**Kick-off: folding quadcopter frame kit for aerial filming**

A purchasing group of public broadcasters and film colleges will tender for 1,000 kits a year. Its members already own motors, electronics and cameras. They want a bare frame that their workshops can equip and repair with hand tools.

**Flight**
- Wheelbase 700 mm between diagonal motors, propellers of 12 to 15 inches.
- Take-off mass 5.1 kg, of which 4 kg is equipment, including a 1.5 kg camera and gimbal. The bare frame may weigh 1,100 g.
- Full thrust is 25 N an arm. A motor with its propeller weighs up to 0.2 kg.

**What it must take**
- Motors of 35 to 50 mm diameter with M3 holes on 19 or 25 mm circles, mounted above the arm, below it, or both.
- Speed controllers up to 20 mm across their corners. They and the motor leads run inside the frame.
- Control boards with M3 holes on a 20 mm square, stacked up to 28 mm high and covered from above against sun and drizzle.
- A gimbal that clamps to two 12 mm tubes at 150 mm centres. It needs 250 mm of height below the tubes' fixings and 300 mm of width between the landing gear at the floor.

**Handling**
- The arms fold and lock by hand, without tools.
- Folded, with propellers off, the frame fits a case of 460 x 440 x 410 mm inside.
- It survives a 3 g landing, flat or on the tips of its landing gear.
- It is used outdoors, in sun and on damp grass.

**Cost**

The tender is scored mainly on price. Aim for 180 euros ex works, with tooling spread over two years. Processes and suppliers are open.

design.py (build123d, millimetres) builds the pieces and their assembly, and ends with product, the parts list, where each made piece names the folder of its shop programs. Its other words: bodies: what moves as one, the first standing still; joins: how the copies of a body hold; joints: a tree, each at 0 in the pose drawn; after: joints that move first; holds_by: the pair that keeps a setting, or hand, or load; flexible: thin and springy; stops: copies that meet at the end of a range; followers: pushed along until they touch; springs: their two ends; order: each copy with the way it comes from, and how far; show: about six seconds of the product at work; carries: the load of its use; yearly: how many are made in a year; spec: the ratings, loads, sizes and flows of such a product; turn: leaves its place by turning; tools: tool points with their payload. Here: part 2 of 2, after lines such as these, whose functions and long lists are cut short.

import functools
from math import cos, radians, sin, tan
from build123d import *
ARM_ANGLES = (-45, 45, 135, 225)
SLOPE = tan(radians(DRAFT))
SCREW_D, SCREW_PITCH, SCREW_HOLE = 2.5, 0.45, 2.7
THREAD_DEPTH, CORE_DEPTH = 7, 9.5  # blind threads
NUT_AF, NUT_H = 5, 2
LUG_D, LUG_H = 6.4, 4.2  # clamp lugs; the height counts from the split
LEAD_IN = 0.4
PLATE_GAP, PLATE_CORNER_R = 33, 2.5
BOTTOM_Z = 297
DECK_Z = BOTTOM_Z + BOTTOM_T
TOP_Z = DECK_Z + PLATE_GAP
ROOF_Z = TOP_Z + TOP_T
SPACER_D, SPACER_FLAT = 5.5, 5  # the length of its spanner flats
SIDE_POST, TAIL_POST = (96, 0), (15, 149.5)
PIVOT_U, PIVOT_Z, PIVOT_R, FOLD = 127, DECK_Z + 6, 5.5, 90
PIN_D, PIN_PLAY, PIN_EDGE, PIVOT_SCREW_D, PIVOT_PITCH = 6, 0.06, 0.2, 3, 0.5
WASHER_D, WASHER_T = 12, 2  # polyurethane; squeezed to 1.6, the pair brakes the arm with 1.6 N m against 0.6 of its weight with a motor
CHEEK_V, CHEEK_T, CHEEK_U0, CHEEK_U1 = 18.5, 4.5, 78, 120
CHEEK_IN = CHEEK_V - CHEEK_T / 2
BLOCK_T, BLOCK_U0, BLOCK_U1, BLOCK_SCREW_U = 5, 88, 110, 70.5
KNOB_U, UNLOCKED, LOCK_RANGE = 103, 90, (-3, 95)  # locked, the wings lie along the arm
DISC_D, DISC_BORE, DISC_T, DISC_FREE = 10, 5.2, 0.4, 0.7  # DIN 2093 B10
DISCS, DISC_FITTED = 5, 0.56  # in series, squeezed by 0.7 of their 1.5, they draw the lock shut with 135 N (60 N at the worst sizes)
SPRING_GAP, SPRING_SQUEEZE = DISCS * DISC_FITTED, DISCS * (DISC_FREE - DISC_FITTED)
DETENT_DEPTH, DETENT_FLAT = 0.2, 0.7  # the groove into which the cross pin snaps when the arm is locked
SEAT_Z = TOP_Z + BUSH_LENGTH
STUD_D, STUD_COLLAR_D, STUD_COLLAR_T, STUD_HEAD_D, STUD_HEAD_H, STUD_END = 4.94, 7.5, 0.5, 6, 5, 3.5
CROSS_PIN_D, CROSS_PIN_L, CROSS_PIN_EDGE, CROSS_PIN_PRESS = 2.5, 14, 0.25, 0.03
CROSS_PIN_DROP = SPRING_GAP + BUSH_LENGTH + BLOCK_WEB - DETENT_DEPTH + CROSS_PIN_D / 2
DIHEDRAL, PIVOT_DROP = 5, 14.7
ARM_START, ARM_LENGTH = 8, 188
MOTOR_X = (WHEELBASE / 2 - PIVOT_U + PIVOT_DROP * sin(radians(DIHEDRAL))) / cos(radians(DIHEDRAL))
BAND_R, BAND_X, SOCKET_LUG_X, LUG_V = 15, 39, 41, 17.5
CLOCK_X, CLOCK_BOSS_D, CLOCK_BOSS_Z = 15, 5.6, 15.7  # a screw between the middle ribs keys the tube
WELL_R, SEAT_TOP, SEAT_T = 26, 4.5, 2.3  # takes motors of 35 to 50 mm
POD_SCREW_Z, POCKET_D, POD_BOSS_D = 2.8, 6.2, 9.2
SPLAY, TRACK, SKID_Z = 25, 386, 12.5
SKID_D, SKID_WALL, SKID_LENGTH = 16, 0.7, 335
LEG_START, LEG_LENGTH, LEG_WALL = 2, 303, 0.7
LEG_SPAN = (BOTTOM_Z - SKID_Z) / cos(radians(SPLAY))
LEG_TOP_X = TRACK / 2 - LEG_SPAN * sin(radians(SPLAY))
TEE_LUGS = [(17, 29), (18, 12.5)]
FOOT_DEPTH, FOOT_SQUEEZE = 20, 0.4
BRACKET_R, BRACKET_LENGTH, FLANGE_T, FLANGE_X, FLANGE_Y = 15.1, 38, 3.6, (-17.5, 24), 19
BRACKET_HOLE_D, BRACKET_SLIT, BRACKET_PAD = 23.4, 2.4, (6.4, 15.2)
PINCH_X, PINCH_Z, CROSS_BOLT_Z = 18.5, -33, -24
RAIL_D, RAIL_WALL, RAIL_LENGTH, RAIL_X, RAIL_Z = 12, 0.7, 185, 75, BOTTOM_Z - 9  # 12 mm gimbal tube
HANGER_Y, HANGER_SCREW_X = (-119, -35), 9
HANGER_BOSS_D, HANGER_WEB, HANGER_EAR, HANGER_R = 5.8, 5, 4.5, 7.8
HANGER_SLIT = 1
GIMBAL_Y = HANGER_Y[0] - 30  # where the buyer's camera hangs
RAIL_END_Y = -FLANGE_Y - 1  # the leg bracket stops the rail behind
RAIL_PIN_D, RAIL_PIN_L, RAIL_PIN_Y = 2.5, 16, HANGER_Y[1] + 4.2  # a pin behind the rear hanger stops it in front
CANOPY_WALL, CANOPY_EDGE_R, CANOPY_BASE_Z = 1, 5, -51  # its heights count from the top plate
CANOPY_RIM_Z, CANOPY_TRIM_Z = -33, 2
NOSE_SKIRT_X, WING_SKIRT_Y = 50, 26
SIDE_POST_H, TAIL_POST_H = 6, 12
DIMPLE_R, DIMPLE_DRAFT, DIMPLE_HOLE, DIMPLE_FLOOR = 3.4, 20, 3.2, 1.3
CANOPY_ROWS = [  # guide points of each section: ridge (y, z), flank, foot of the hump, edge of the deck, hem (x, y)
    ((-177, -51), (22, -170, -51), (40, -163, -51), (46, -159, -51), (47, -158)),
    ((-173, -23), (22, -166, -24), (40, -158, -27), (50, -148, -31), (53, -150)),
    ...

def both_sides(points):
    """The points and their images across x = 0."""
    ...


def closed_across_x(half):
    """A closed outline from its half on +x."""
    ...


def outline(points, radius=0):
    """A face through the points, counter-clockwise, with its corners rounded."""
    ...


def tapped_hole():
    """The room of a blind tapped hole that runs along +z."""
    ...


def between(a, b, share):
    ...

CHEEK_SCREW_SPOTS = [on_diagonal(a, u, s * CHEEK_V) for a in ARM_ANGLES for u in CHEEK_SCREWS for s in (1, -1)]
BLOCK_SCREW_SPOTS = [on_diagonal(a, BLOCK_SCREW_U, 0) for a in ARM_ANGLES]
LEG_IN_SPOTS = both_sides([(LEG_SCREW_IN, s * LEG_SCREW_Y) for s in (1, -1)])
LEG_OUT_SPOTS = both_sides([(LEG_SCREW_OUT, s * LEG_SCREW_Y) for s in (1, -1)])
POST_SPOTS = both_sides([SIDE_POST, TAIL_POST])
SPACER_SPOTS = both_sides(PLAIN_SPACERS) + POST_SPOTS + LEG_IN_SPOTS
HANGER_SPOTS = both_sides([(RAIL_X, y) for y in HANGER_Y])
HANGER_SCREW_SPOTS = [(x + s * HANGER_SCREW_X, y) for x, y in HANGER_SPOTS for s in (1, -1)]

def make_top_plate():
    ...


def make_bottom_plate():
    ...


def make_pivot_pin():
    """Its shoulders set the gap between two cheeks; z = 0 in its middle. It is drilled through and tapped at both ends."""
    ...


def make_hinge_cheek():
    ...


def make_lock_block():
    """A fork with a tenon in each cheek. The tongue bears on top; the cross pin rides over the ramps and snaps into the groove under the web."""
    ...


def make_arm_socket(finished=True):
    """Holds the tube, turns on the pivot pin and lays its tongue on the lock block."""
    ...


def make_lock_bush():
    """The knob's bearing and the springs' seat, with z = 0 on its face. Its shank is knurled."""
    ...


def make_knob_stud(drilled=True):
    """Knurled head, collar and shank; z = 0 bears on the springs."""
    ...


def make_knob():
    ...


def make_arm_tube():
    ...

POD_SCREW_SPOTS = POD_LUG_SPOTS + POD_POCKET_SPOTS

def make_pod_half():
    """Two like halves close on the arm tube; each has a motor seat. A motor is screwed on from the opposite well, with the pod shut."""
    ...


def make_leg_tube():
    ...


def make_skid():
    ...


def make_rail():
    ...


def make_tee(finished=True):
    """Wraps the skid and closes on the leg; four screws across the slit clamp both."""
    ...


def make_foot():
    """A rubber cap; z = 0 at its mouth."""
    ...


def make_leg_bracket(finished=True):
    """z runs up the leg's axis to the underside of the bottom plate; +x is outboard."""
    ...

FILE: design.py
def hanger_pins(past=0):
    """The two screw holes of a hanger; they widen toward the plate."""
    length = HANGER_EAR + BOTTOM_Z - RAIL_Z + past
    return [Solid.make_cone(SCREW_HOLE / 2, SCREW_HOLE / 2 + length * SLOPE * 0.55, length, Plane((s * HANGER_SCREW_X, 0, -HANGER_EAR))) for s in (1, -1)]


def make_rail_hanger():
    """A slit collar under the bottom plate; the rail runs along y through the origin, and the screw at +x pinches it."""
    height = BOTTOM_Z - RAIL_Z
    with BuildPart() as hanger:
        with BuildSketch(Plane.XZ):
            Circle(HANGER_R)
            with Locations((0, (height - HANGER_EAR) / 2)):
                Rectangle(2 * HANGER_SCREW_X, height + HANGER_EAR)
        extrude(amount=HANGER_WEB / 2, both=True)
        with BuildSketch(Plane.XY.offset(height)):
            with Locations((HANGER_SCREW_X, 0), (-HANGER_SCREW_X, 0)):
                Circle(HANGER_BOSS_D / 2)
        extrude(amount=-height - HANGER_EAR)
        with BuildSketch(Plane.XZ):
            Circle(RAIL_D / 2)
            Rectangle(2 * HANGER_SCREW_X, HANGER_SLIT, align=(Align.MIN, Align.CENTER))
        extrude(amount=HANGER_BOSS_D, both=True, mode=Mode.SUBTRACT)
        for s in (1, -1):
            add(Solid.make_cone(RAIL_D / 2 - 0.1, RAIL_D / 2 + LEAD_IN, LEAD_IN + 0.1, Plane((0, s * (HANGER_WEB / 2 - LEAD_IN - 0.1), 0), z_dir=(0, s, 0))), mode=Mode.SUBTRACT)
        add(hanger_pins(), mode=Mode.SUBTRACT)
    return hanger.part


# ================================================================ canopy
DIMPLES = [(*spot, height) for post, height in ((SIDE_POST, SIDE_POST_H), (TAIL_POST, TAIL_POST_H)) for spot in both_sides([post])]


def canopy_net(wall):
    """The guide points of the whole skin, set in by wall."""
    net = []
    for ridge, flank, foot, edge, hem in CANOPY_ROWS:
        ridge, flank, foot, edge, hem = Vector(0, *ridge), Vector(flank), Vector(foot), Vector(edge), Vector(*hem, CANOPY_BASE_Z)
        near = lambda a, b, r: between(a, b, min(r / (b - a).length, 0.4))
        half = [near(ridge, flank, 1.5), near(ridge, flank, 4), flank, foot, near(foot, edge, 7), near(edge, foot, CANOPY_EDGE_R), edge, near(edge, hem, CANOPY_EDGE_R), hem]
        net.append([Vector(-p.X, p.Y, p.Z) for p in reversed(half)] + half)
    if not wall:
        return net
    rows, columns = len(net), len(net[0])

    def inward(i, j):
        i, j = min(max(i, 1), rows - 2), min(max(j, 1), columns - 2)
        across, along = ([(net[i][j] - a).normalized(), (b - net[i][j]).normalized()] for a, b in ((net[i][j - 1], net[i][j + 1]), (net[i - 1][j], net[i + 1][j])))
        mitre = min(2 / (across[0] + across[1]).length, 1.3)
        return (along[0] + along[1]).cross(across[0] + across[1]).normalized() * mitre

    moved = [[p + inward(i, j) * wall for j, p in enumerate(row)] for i, row in enumerate(net)]
    return [[Vector(q.X, q.Y, p.Z if p.Z == CANOPY_BASE_Z else q.Z) for p, q in zip(*pair)] for pair in zip(net, moved)]


def spans(points):
    """The parabolic arcs (three guide points each) of the smooth curve along a polygon."""
    joints = [points[0], *[(a + b) / 2 for a, b in zip(points[1:-2], points[2:-1])], points[-1]]
    return list(zip(joints, points[1:-1], joints[1:]))


@functools.cache
def canopy_body(wall=0):
    """The solid under the canopy's outer skin, or under its inner one."""
    rows = [spans(row) for row in canopy_net(wall)]
    patches = []
    for k in range(len(rows[0])):
        columns = [spans([row[k][n] for row in rows]) for n in range(3)]
        patches += [Face.make_bezier_surface([list(arc) for arc in arcs]) for arcs in zip(*columns)]
    hem = [e for patch in patches for e in patch.edges() if abs(e.position_at(0.5).Z - CANOPY_BASE_Z) < 1e-6]
    with BuildPart() as body:
        add(Solid(Shell([*patches, Face(Wire(hem))])).fix())
        for x, y, z in DIMPLES:
            with BuildSketch(Plane.XY.offset(z if wall else z + DIMPLE_FLOOR)):
                with Locations((x, y)):
                    Circle(DIMPLE_R + wall * 0.4)
            extrude(amount=12, taper=-DIMPLE_DRAFT, mode=Mode.SUBTRACT)
    return body.part


def canopy_cutaway():
    """The plan of what is trimmed up to the top plate: all but the skirts of the nose and the wings."""
    far = 250
    return outline(closed_across_x([(NOSE_SKIRT_X, -120), (NOSE_SKIRT_X, -far), (far, -far), (far, -WING_SKIRT_Y), (NOSE_SKIRT_X, -WING_SKIRT_Y), (NOSE_SKIRT_X, WING_SKIRT_Y),
                                    (far, WING_SKIRT_Y), (far, far)]))


def make_canopy():
    with BuildPart() as canopy:
        add(canopy_body())
        split(bisect_by=Plane.XY.offset(CANOPY_RIM_Z), keep=Keep.TOP)
        add(canopy_body(CANOPY_WALL), mode=Mode.SUBTRACT)
        extrude(Pos(0, 0, CANOPY_BASE_Z) * canopy_cutaway(), CANOPY_TRIM_Z - CANOPY_BASE_Z, mode=Mode.SUBTRACT)
        with Locations(*[(x, y, z + 2) for x, y, z in DIMPLES]):
            Hole(DIMPLE_HOLE / 2, 3)
    return canopy.part


# ================================================================ bought parts
def button_screw(d, length):
    """ISO 7380."""
    head_r, high, key = {2.5: (2.35, 1.4, 1.5), 3: (2.85, 1.65, 2)}[d]
    with BuildPart() as screw:
        with BuildSketch(Plane.XZ):
            with BuildLine():
                Polyline((key * 0.65, high), (0, high), (0, -length), (d / 2 - 0.3, -length), (d / 2, 0.3 - length), (d / 2, 0), (head_r, 0), (head_r, 0.2))
                RadiusArc((head_r, 0.2), (key * 0.65, high), -head_r * 1.1)
            make_face()
        revolve(axis=Axis.Z)
        with BuildSketch(Plane.XY.offset(high)):
            RegularPolygon(key / 2, 6, major_radius=False)
        extrude(amount=-1, mode=Mode.SUBTRACT)
    return screw.part


def cap_screw(length):
    """ISO 4762 M2.5."""
    with BuildPart() as screw:
        Cylinder(2.25, SCREW_D, align=(Align.CENTER, Align.CENTER, Align.MIN))
        Cylinder(SCREW_D / 2, length, align=(Align.CENTER, Align.CENTER, Align.MAX))
        with BuildSketch(Plane.XY.offset(SCREW_D)):
            RegularPolygon(1, 6, major_radius=False)
        extrude(amount=-1.3, mode=Mode.SUBTRACT)
    return screw.part


def lock_nut():
    """ISO 10511 M2.5."""
    with BuildPart() as nut:
        with BuildSketch():
            RegularPolygon(NUT_AF / 2, 6, major_radius=False)
        extrude(amount=NUT_H)
        Cylinder(2.3, 2.75, align=(Align.CENTER, Align.CENTER, Align.MIN))
        Hole(SCREW_D / 2)
    return nut.part


def friction_washer():
    """At its free thickness."""
    with BuildPart() as washer:
        Cylinder(WASHER_D / 2, WASHER_T, align=(Align.CENTER, Align.CENTER, Align.MIN))
        Hole(PIN_D / 2)
    return washer.part


def disc_spring():
    """DIN 2093, at its free height."""
    with BuildPart() as disc:
        with BuildSketch(Plane.XZ):
            add(outline([(DISC_D / 2, 0), (DISC_D / 2, DISC_T), (DISC_BORE / 2, DISC_FREE), (DISC_BORE / 2, DISC_FREE - DISC_T)]))
        revolve(axis=Axis.Z)
    return disc.part


def dowel():
    """ISO 8734."""
    with BuildPart() as pin:
        Cylinder(CROSS_PIN_D / 2, CROSS_PIN_L, align=(Align.CENTER, Align.CENTER, Align.MIN))
        chamfer(pin.edges().filter_by(GeomType.CIRCLE), CROSS_PIN_EDGE)
    return pin.part


def spring_pin():
    """ISO 8750, as it sits in its hole."""
    with BuildPart() as pin:
        Cylinder(RAIL_PIN_D / 2, RAIL_PIN_L)
        chamfer(pin.edges().filter_by(GeomType.CIRCLE), 0.2)
        Hole(RAIL_PIN_D / 2 - 0.45)
    return pin.part


def round_standoff():
    """M2.5 female-female, with two spanner flats."""
    with BuildPart() as spacer:
        Cylinder(SPACER_D / 2, PLATE_GAP, align=(Align.CENTER, Align.CENTER, Align.MIN))
        with GridLocations(NUT_AF + 1, 0, 2, 1):
            Box(1, SPACER_D, SPACER_FLAT, align=(Align.CENTER, Align.CENTER, Align.MIN), mode=Mode.SUBTRACT)
        with Locations(Pos(), Pos(0, 0, PLATE_GAP) * Rot(180, 0, 0)):
            add(tapped_hole(), mode=Mode.SUBTRACT)
    return spacer.part


def standoff(height):
    """M2.5 male-female hexagon standoff."""
    with BuildPart() as post:
        with BuildSketch():
            RegularPolygon(2.5, 6, major_radius=False)
        extrude(amount=height)
        Cylinder(SCREW_D / 2, 6, align=(Align.CENTER, Align.CENTER, Align.MAX))
        with Locations((0, 0, height)):
            Hole(SCREW_D / 2, 4)
    return post.part


# ================================================================ places
FLIP = Rot(180, 0, 0)
HINGES = [Rot(0, 0, a) for a in ARM_ANGLES]
PIVOTS = [h * Pos(PIVOT_U, 0, PIVOT_Z) for h in HINGES]
ARMS = [p * Rot(0, -DIHEDRAL, 0) * Pos(0, 0, PIVOT_DROP) for p in PIVOTS]
PODS = [a * Pos(MOTOR_X, 0, 0) for a in ARMS]
SEATS = [h * Pos(KNOB_U, 0, SEAT_Z) for h in HINGES]
STACK = [Pos(0, 0, k * DISC_FITTED) * (Pos(0, 0, DISC_FREE) * FLIP if k % 2 else Pos()) for k in range(DISCS)]
STUDS = [s * Pos(0, 0, SPRING_GAP) for s in SEATS]
ACROSS = [Rot(-90, 0, 0), Rot(90, 0, 0)]  # z along +y, along -y
SIDES = [Rot(0, 0, 0), Rot(0, 0, 180)]
BRACKETS = [s * Pos(LEG_TOP_X, 0, BOTTOM_Z) * Rot(0, -SPLAY, 0) for s in SIDES]
TEES = [b * Pos(0, 0, -LEG_SPAN) * Plane.YZ.location for b in BRACKETS]
SKIDS = [s * Pos(TRACK / 2, 0, SKID_Z) for s in SIDES]
SOCKET_CLAMPS = [a * Pos(SOCKET_LUG_X, s * LUG_V, 0) for a in ARMS for s in (1, -1)]
POD_CLAMPS = [p * Pos(x, y, 0) for p in PODS for x, y in POD_SCREW_SPOTS]
TEE_CLAMPS = [t * Pos(x, y, 0) * Rot(0, 0, 90) for t in TEES for x, y in both_sides(TEE_LUGS)]
PINCHES = [b * Pos(PINCH_X, 0, PINCH_Z) * ACROSS[0] for b in BRACKETS]
CROSS_BOLTS = [b * Pos(0, 0, CROSS_BOLT_Z) * ACROSS[0] for b in BRACKETS]
TOP_SCREW_SPOTS = CHEEK_SCREW_SPOTS + BLOCK_SCREW_SPOTS + [p for p in SPACER_SPOTS if p not in POST_SPOTS]
BOTTOM_SCREW_SPOTS = CHEEK_SCREW_SPOTS + [p for p in SPACER_SPOTS if p not in LEG_IN_SPOTS]

if __name__ == "__main__":
    spacer, cheek, block, pin = round_standoff(), make_hinge_cheek(), make_lock_block(), make_pivot_pin()
    socket, bush, stud, knob, arm_tube, pod_half = make_arm_socket(), make_lock_bush(), make_knob_stud(), make_knob(), make_arm_tube(), make_pod_half()
    bracket, leg, tee, skid, foot = make_leg_bracket(), make_leg_tube(), make_tee(), make_skid(), make_foot()
    rail, hanger = make_rail(), make_rail_hanger()
    button = {length: button_screw(SCREW_D, length) for length in (4, 6, 10, 14, 20)}
    pivot_screw, clamp_screw, cross_bolt, nut, washer = button_screw(PIVOT_SCREW_D, 6), button[14], cap_screw(35), lock_nut(), friction_washer()
    side_post, tail_post, spring, cross_pin, rail_pin = standoff(SIDE_POST_H), standoff(TAIL_POST_H), disc_spring(), dowel(), spring_pin()
    assembly = Compound(children=[
        Pos(0, 0, BOTTOM_Z) * make_bottom_plate(),  # Bottom plate-1
        Pos(0, 0, TOP_Z) * make_top_plate(),  # Top plate-1
        Pos(0, 0, ROOF_Z) * make_canopy(),  # Canopy-1
        *[Pos(x, y, DECK_Z) * spacer for x, y in SPACER_SPOTS],  # Spacer
        *[h * Pos(0, s * CHEEK_V + CHEEK_T / 2, DECK_Z) * Rot(90, 0, 0) * cheek for h in HINGES for s in (1, -1)],  # Hinge cheek
        *[h * Pos(0, 0, TOP_Z - BLOCK_T) * block for h in HINGES],  # Lock block
        *[p * ACROSS[0] * pin for p in PIVOTS],  # Pivot pin
        *[p * way * Pos(0, 0, CHEEK_IN - WASHER_T) * washer for p in PIVOTS for way in ACROSS],  # Pivot washer
        *[p * way * Pos(0, 0, CHEEK_IN + CHEEK_T) * pivot_screw for p in PIVOTS for way in ACROSS],  # Pivot screw
        *[a * socket for a in ARMS],  # Arm socket
        *[s * bush for s in SEATS],  # Lock bush
        *[s * place * spring for s in SEATS for place in STACK],  # Disc spring
        *[s * stud for s in STUDS],  # Knob stud
        *[s * Pos(0, 0, STUD_COLLAR_T) * knob for s in STUDS],  # Knob
        *[s * Pos(0, -CROSS_PIN_L / 2, -CROSS_PIN_DROP) * ACROSS[0] * cross_pin for s in STUDS],  # Cross pin
        *[a * Pos(ARM_START, 0, 0) * Rot(0, 90, 0) * arm_tube for a in ARMS],  # Arm tube
        *[a * Pos(CLOCK_X, 0, CLOCK_BOSS_Z) * button[4] for a in ARMS],  # Clocking screw
        *[c * Pos(0, 0, LUG_H) * clamp_screw for c in SOCKET_CLAMPS],  # Collar screw
        *[c * FLIP * Pos(0, 0, LUG_H) * nut for c in SOCKET_CLAMPS],  # Collar nut
        *[p * way * pod_half for p in PODS for way in (Rot(0, 0, 0), FLIP)],  # Pod half
        *[c * Pos(0, 0, POD_SCREW_Z) * button[10] for c in POD_CLAMPS],  # Pod screw
        *[c * FLIP * Pos(0, 0, POD_SCREW_Z) * nut for c in POD_CLAMPS],  # Pod nut
        *[b * bracket for b in BRACKETS],  # Leg bracket
        *[b * Pos(0, 0, LEG_START - LEG_SPAN) * Rot(0, 0, 90) * leg for b in BRACKETS],  # Leg tube
        *[t * tee for t in TEES],  # Tee
        *[s * ACROSS[0] * Pos(0, 0, -SKID_LENGTH / 2) * skid for s in SKIDS],  # Skid
        *[s * way * Pos(0, 0, SKID_LENGTH / 2 - FOOT_DEPTH) * foot for s in SKIDS for way in ACROSS],  # Foot
        *[c * Pos(0, 0, LUG_H) * clamp_screw for c in TEE_CLAMPS],  # Tee screw
        *[c * FLIP * Pos(0, 0, LUG_H) * nut for c in TEE_CLAMPS],  # Tee nut
        *[c * Pos(0, 0, LUG_H) * clamp_screw for c in PINCHES],  # Pinch screw
        *[c * FLIP * Pos(0, 0, LUG_H) * nut for c in PINCHES],  # Pinch nut
        *[c * Pos(0, 0, BRACKET_PAD[1]) * cross_bolt for c in CROSS_BOLTS],  # Cross bolt
        *[c * FLIP * Pos(0, 0, BRACKET_PAD[1]) * nut for c in CROSS_BOLTS],  # Cross nut
        *[Pos(x, y, BOTTOM_Z - FLANGE_T) * FLIP * button[10] for x, y in LEG_IN_SPOTS],  # Inner bracket screw
        *[Pos(x, y, DECK_Z) * button[10] for x, y in LEG_OUT_SPOTS],  # Outer bracket screw
        *[Pos(x, y, BOTTOM_Z - FLANGE_T) * FLIP * nut for x, y in LEG_OUT_SPOTS],  # Bracket nut
        *[Pos(s * RAIL_X, RAIL_END_Y, RAIL_Z) * ACROSS[1] * rail for s in (1, -1)],  # Rail
        *[Pos(s * RAIL_X, RAIL_PIN_Y, RAIL_Z) * Rot(0, 90, 0) * rail_pin for s in (1, -1)],  # Rail pin
        *[Pos(x, y, RAIL_Z) * SIDES[x < 0] * hanger for x, y in HANGER_SPOTS],  # Rail hanger
        *[Pos(x, y, DECK_Z) * button[20] for x, y in HANGER_SCREW_SPOTS],  # Hanger screw
        *[Pos(x, y, RAIL_Z - HANGER_EAR) * FLIP * Rot(0, 0, 90) * nut for x, y in HANGER_SCREW_SPOTS],  # Hanger nut
        *[Pos(x, y, ROOF_Z) * button[6] for x, y in TOP_SCREW_SPOTS],  # Top screw
        *[Pos(x, y, BOTTOM_Z) * FLIP * button[6] for x, y in BOTTOM_SCREW_SPOTS],  # Bottom screw
        *[Pos(x, y, ROOF_Z) * side_post for x, y in both_sides([SIDE_POST])],  # Side post
        *[Pos(x, y, ROOF_Z) * tail_post for x, y in both_sides([TAIL_POST])],  # Tail post
        *[Pos(x, y, ROOF_Z + z + DIMPLE_FLOOR) * button[4] for x, y, z in DIMPLES],  # Canopy screw
    ])


# ================================================================ product
def copies(name, count, group=0):
    """The names of one group of copies."""
    return [f"{name}-{group * count + k + 1}" for k in range(count)]


def way(place, *direction):
    """A direction of a local frame, in the product's frame."""
    return list((place * Pos(*direction)).position - place.position)


def spot(place, *point):
    return list((place * Pos(*point)).position)


def put(names, direction, travel=30):
    return {"put": names, "from": direction, "travel": travel}


def thread(male, d, pitch, start, end):
    return {"male": male, "d": d, "pitch": pitch, "from": list(start), "to": list(end)}


def made(name, material, finish, **more):
    return name, {"folder": name.lower().replace(" ", "_"), "material": material, "finish": finish, **more}


def bought_post(height):
    return {"bought": f"hexagon standoff M2.5 x {height} male-female", "material": "aluminium 6061-T6", "finish": ANODISED, "grams": 0.1 + 0.05 * height,
            "threads": [thread(True, SCREW_D, SCREW_PITCH, (0, 0, 0), (0, 0, -6)), thread(False, SCREW_D, SCREW_PITCH, (0, 0, height), (0, 0, height - 4))]}


UP, DOWN = [0, 0, 1], [0, 0, -1]
ALLOY, HARD_ALLOY, NYLON, STAINLESS, LAMINATE = "aluminium 6061-T6", "aluminium 7075-T6", "PA6-GF30", "stainless steel 303", "FR4"
BLACK, ANODISED, BRIGHT = "#232325 plastic", "#1b1c21 anodised", "aluminium"
CORNERS = ("front right", "rear right", "rear left", "front left")
# Screws without a lock nut have a nylon locking patch, which their names leave out
FASTENERS = {"ISO7380 M2.5x4": ["Canopy screw", "Clocking screw"], "ISO7380 M2.5x6": ["Top screw", "Bottom screw"],
             "ISO7380 M2.5x10": ["Pod screw", "Inner bracket screw", "Outer bracket screw"], "ISO7380 M2.5x20": ["Hanger screw"], "ISO7380 M3x6": ["Pivot screw"],
             "ISO7380 M2.5x14": ["Collar screw", "Tee screw", "Pinch screw"], "ISO4762 M2.5x35": ["Cross bolt"],
             "ISO10511 M2.5": ["Collar nut", "Pod nut", "Tee nut", "Pinch nut", "Cross nut", "Bracket nut", "Hanger nut"]}


def arm_steps(k):
    """One arm, built on the bench."""
    along, up, down, side = (way(ARMS[k], *d) for d in ((1, 0, 0), (0, 0, 1), (0, 0, -1), (0, 1, 0)))
    upper, lower = copies("Pod half", 2, k)
    return [{"put": copies("Arm socket", 1, k)}, put(copies("Lock bush", 1, k), UP), *[put([disc], UP) for disc in copies("Disc spring", DISCS, k)],
            {"group": f"knob {k + 1}", "steps": [{"put": copies("Knob stud", 1, k)}, put(copies("Knob", 1, k), UP)]}, put([f"@knob {k + 1}"], UP), put(copies("Cross pin", 1, k), side, 20),
            put(copies("Arm tube", 1, k), along, 45), put(copies("Clocking screw", 1, k), up),
            put(copies("Collar nut", 2, k), down), put(copies("Collar screw", 2, k), up), put([lower], down), put([upper], up),
            put(copies("Pod nut", 5, k), down), put(copies("Pod screw", 5, k), up)]


def hinge_steps(k):
    """The hinge is closed round its arm on the bench, where a straight driver reaches both pivot screws."""
    left, right, inward = (way(HINGES[k], *d) for d in ((0, 1, 0), (0, -1, 0), (-1, 0, 0)))
    cheeks, washers, screws = (copies(name, 2, k) for name in ("Hinge cheek", "Pivot washer", "Pivot screw"))
    pressed = dict.fromkeys(KNOB_PARTS[k], [0, 0, -DETENT_DEPTH - 0.1])
    first = [{"put": cheeks[:1]}, put(copies("Pivot pin", 1, k), right), put(screws[:1], left), put(washers[:1], right, 45)]
    return [*arm_steps(k), {**put(copies("Lock block", 1, k), inward), "aside": pressed}, {"group": f"cheek {k + 1}", "steps": first}, put([f"@cheek {k + 1}"], left, 45),
            put(washers[1:], right), put(cheeks[1:], right), put(screws[1:], right)]


def rail_steps(k):
    """One rail with its hangers, the rear one pushed up to the pin."""
    return [{"put": copies("Rail", 1, k)}, put(copies("Rail pin", 1, k), [1, 0, 0]), *[put([f"Rail hanger-{k + n}"], [0, -1, 0], RAIL_LENGTH) for n in (3, 1)]]


def leg_steps(k):
    """One leg with its skid, built on the bench."""
    out, back = way(TEES[k], 0, 0, 1), way(TEES[k], 0, 0, -1)
    first, second = copies("Foot", 2, k)
    return [{"put": copies("Tee", 1, k)}, put(copies("Skid", 1, k), way(TEES[k], 1, 0, 0), SKID_LENGTH * 0.6), put(copies("Leg tube", 1, k), way(TEES[k], 0, 1, 0), 40),
            put(copies("Tee nut", 4, k), back), put(copies("Tee screw", 4, k), out),
            put([first], way(SKIDS[k], 0, 1, 0)), put([second], way(SKIDS[k], 0, -1, 0))]


def assembly_order():
    steps = [{"put": ["Bottom plate-1"]}]
    for k in range(4):
        steps += [{"group": f"arm {k + 1}", "steps": hinge_steps(k)}, put([f"@arm {k + 1}"], UP)]
    steps += [put(copies("Spacer", len(SPACER_SPOTS)), UP), put(copies("Bottom screw", len(BOTTOM_SCREW_SPOTS)), DOWN),
              put(copies("Leg bracket", 2), DOWN), put(copies("Inner bracket screw", 4), DOWN)]
    steps += [put([f"Bracket nut-{k + 1}"], [0, 1 if y > 0 else -1, 0]) for k, (x, y) in enumerate(LEG_OUT_SPOTS)]
    steps += [put(copies("Outer bracket screw", 4), UP)]
    for k in range(2):
        steps += [{"group": f"rail {k + 1}", "steps": rail_steps(k)}, put([f"@rail {k + 1}"], DOWN)]
    steps += [put(copies("Hanger nut", 8), DOWN, 10), put(copies("Hanger screw", 8), UP)]
    for k in range(2):
        front, back = way(BRACKETS[k], 0, 1, 0), way(BRACKETS[k], 0, -1, 0)
        steps += [{"group": f"leg {k + 1}", "steps": leg_steps(k)}, put([f"@leg {k + 1}"], way(BRACKETS[k], 0, 0, -1), 40),
                  put([f"Cross nut-{k + 1}", f"Pinch nut-{k + 1}"], back), put([f"Cross bolt-{k + 1}", f"Pinch screw-{k + 1}"], front, 45)]
    return steps + [put(["Top plate-1"], UP), put(copies("Top screw", len(TOP_SCREW_SPOTS)), UP), put(copies("Side post", 2) + copies("Tail post", 2), UP),
                    put(["Canopy-1"], UP, 60), put(copies("Canopy screw", 4), UP)]


ARM_PARTS = {"Arm socket": 1, "Lock bush": 1, "Disc spring": DISCS, "Arm tube": 1, "Clocking screw": 1, "Collar screw": 2, "Collar nut": 2, "Pod half": 2, "Pod screw": 5, "Pod nut": 5}
KNOB_PARTS = [[f"Knob stud-{k}", f"Knob-{k}", f"Cross pin-{k}"] for k in range(1, 5)]
LOCKS, FOLDS = [f"{c} lock" for c in CORNERS], [f"{c} fold" for c in CORNERS]
KNOBS = [f"{lock}.turn" for lock in LOCKS]

# The kit has no supply, drive or cable: folds and locks are worked by hand. The buyer's leads run from each motor well through the wire window,
# the arm tube and the socket's wire way into the gap between the plates.
product = {
    "name": "Folding quadcopter frame kit, 700 mm",
    "yearly": 1000,
    "pieces": {
        **dict([
            made("Bottom plate", LAMINATE, "#2c2c2e plastic"),
            made("Top plate", LAMINATE, "#2c2c2e plastic"),
            made("Canopy", "ASA", "#ff5a1e plastic"),
            made("Hinge cheek", ALLOY, BRIGHT),
            made("Lock block", HARD_ALLOY, BRIGHT),
            made("Pivot pin", STAINLESS, "stainless steel"),
            made("Arm socket", NYLON, BLACK),
            made("Lock bush", "brass C360", "nickel"),
            made("Knob stud", STAINLESS, "stainless steel"),
            made("Knob", "ASA", "#ff7a14 plastic"),
            made("Arm tube", ALLOY, ANODISED),
            made("Pod half", NYLON, BLACK),
            made("Leg bracket", NYLON, BLACK),
            made("Leg tube", ALLOY, ANODISED),
            made("Tee", NYLON, BLACK),
            made("Skid", ALLOY, ANODISED),
            made("Foot", "rubber EPDM", "black rubber"),
            made("Rail", ALLOY, ANODISED),
            made("Rail hanger", NYLON, BLACK)]),
        **{name: {"bought": size, "finish": "black zinc flake"} for size, names in FASTENERS.items() for name in names},
        "Spacer": {"bought": f"round standoff M2.5 x {PLATE_GAP} female-female, with spanner flats", "material": ALLOY, "finish": ANODISED, "grams": 1.85,
                   "threads": [thread(False, SCREW_D, SCREW_PITCH, (0, 0, z), (0, 0, z + s * THREAD_DEPTH)) for z, s in ((0, 1), (PLATE_GAP, -1))]},
        "Pivot washer": {"bought": "polyurethane washer 6 x 12 x 2, 85 Shore A", "material": "TPU", "finish": "#ff5a1e plastic", "grams": 0.2},
        "Rail pin": {"bought": "coiled spring pin ISO 8750 2.5 x 16, stainless", "material": "stainless spring steel 301", "finish": "stainless steel", "grams": 0.35},
        "Disc spring": {"bought": "disc spring DIN 2093 B10, 10 x 5.2 x 0.4", "material": "stainless spring steel 301", "finish": "stainless steel", "grams": 0.18, "flexible": True},
        "Cross pin": {"bought": "hardened dowel pin ISO 8734 2.5 x 14, stainless C1", "material": "stainless steel 420", "finish": "stainless steel", "grams": 0.53},
        "Side post": bought_post(SIDE_POST_H),
        "Tail post": bought_post(TAIL_POST_H),
    },
    "bodies": {"frame": ["Bottom plate-1"],
               **{f"{c} arm": [name for piece, count in ARM_PARTS.items() for name in copies(piece, count, k)] for k, c in enumerate(CORNERS)},
               **{f"{c} knob": KNOB_PARTS[k] for k, c in enumerate(CORNERS)}},

    "joins": [
        *[[f"Lock bush-{k}", f"Arm socket-{k}", "press"] for k in range(1, 5)],
        *[[f"Cross pin-{k}", f"Knob stud-{k}", "press"] for k in range(1, 5)],
        *[[f"Knob-{k}", f"Knob stud-{k}", "overmould"] for k in range(1, 5)],
        *[[f"Arm socket-{k}", f"Arm tube-{k}", "clamp"] for k in range(1, 5)],
        *[[half, f"Arm tube-{k + 1}", "clamp"] for k in range(4) for half in copies("Pod half", 2, k)],
        *[[f"Leg bracket-{k}", f"Leg tube-{k}", "clamp"] for k in (1, 2)],
        *[[f"Tee-{k}", f"{piece}-{k}", "clamp"] for k in (1, 2) for piece in ("Leg tube", "Skid")],
        *[[foot, f"Skid-{k + 1}", "press"] for k in range(2) for foot in copies("Foot", 2, k)],
        *[[f"Rail pin-{k}", f"Rail-{k}", "press"] for k in (1, 2)],
        *[[f"Rail hanger-{k + 1}", f"Rail-{k % 2 + 1}", "clamp"] for k in range(4)]],
    "joints": [
        # the lock holds the spread arm; unlocked, the arm stays where the hand leaves it, braked by its two washers
        *[{"name": FOLDS[k], "type": "hinge", "on": "frame", "moves": f"{c} arm", "at": spot(PIVOTS[k], 0, 0, 0), "axis": way(PIVOTS[k], 0, 1, 0), "range": [0, FOLD],
           "after": {KNOBS[k]: UNLOCKED}, "holds_by": [f"Pivot washer-{2 * k + 1}", f"Arm socket-{k + 1}"]} for k, c in enumerate(CORNERS)],
        # as a lock opens, the cross pin climbs out of its groove, then runs up the ramps until the springs are slack
        *[{"name": LOCKS[k], "type": "turn-slide", "on": f"{c} arm", "moves": f"{c} knob", "at": spot(SEATS[k], 0, 0, 0), "axis": UP,
           "range": {"slide": [-DETENT_DEPTH, SPRING_SQUEEZE], "turn": list(LOCK_RANGE)}, "holds_by": [f"Cross pin-{k + 1}", f"Lock block-{k + 1}"]} for k, c in enumerate(CORNERS)]],
    "followers": [{"joint": f"{LOCKS[k]}.slide", "between": [f"Cross pin-{k + 1}", f"Lock block-{k + 1}"], "toward": 1} for k in range(4)],
    "springs": [{"copy": copies("Disc spring", DISCS, k)[-1], "from": [f"{c} arm", spot(STUDS[k], 0, 0, -DISC_FITTED)], "to": [f"{c} knob", spot(STUDS[k], 0, 0, 0)]} for k, c in enumerate(CORNERS)],
    "stops": [*[{"joint": FOLDS[k], "at": 0, "between": [f"Arm socket-{k + 1}", f"Lock block-{k + 1}"]} for k in range(4)],
              *[{"joint": FOLDS[k], "at": FOLD, "between": [f"Arm socket-{k + 1}", "Bottom plate-1"]} for k in range(4)],
              *[{"joint": KNOBS[k], "at": end, "between": [f"Cross pin-{k + 1}", f"Lock block-{k + 1}"]} for k in range(4) for end in LOCK_RANGE]],
    "order": assembly_order(),
    "show": [{"move": dict.fromkeys(KNOBS, UNLOCKED), "seconds": 0.8}, {"move": dict.fromkeys(FOLDS, FOLD), "seconds": 2.2},
             {"move": dict.fromkeys(FOLDS, 0), "seconds": 2.2}, {"move": dict.fromkeys(KNOBS, 0), "seconds": 0.8}],
    "tools": [{"on": "Rail-1", "at": [RAIL_X, GIMBAL_Y, RAIL_Z], "payload_kg": 1.5}],
    "carries": [{"on": ["Rail-1", "Rail-2"], "newtons": 15}, {"on": ["Bottom plate-1"], "newtons": 25}],  # 4 kg of equipment at the 5.1 kg take-off mass
    "spec": {"grams": 1100, "size": [560, 560, 370], "use": "outdoor",
             "loads": [*[{"on": f"Pod half-{2 * k + 1}", "newtons": 25, "way": way(PODS[k], 0, 0, 1), "at": spot(PODS[k], 0, 0, SEAT_TOP)} for k in (0, 1)],
                       # battery and camera in a landing at 3 g
                       {"on": "Bottom plate-1", "newtons": 75, "way": DOWN, "at": [0, 44, DECK_Z]}, {"on": "Rail-1", "newtons": 22, "way": DOWN, "at": [RAIL_X, GIMBAL_Y, RAIL_Z]}]},
}
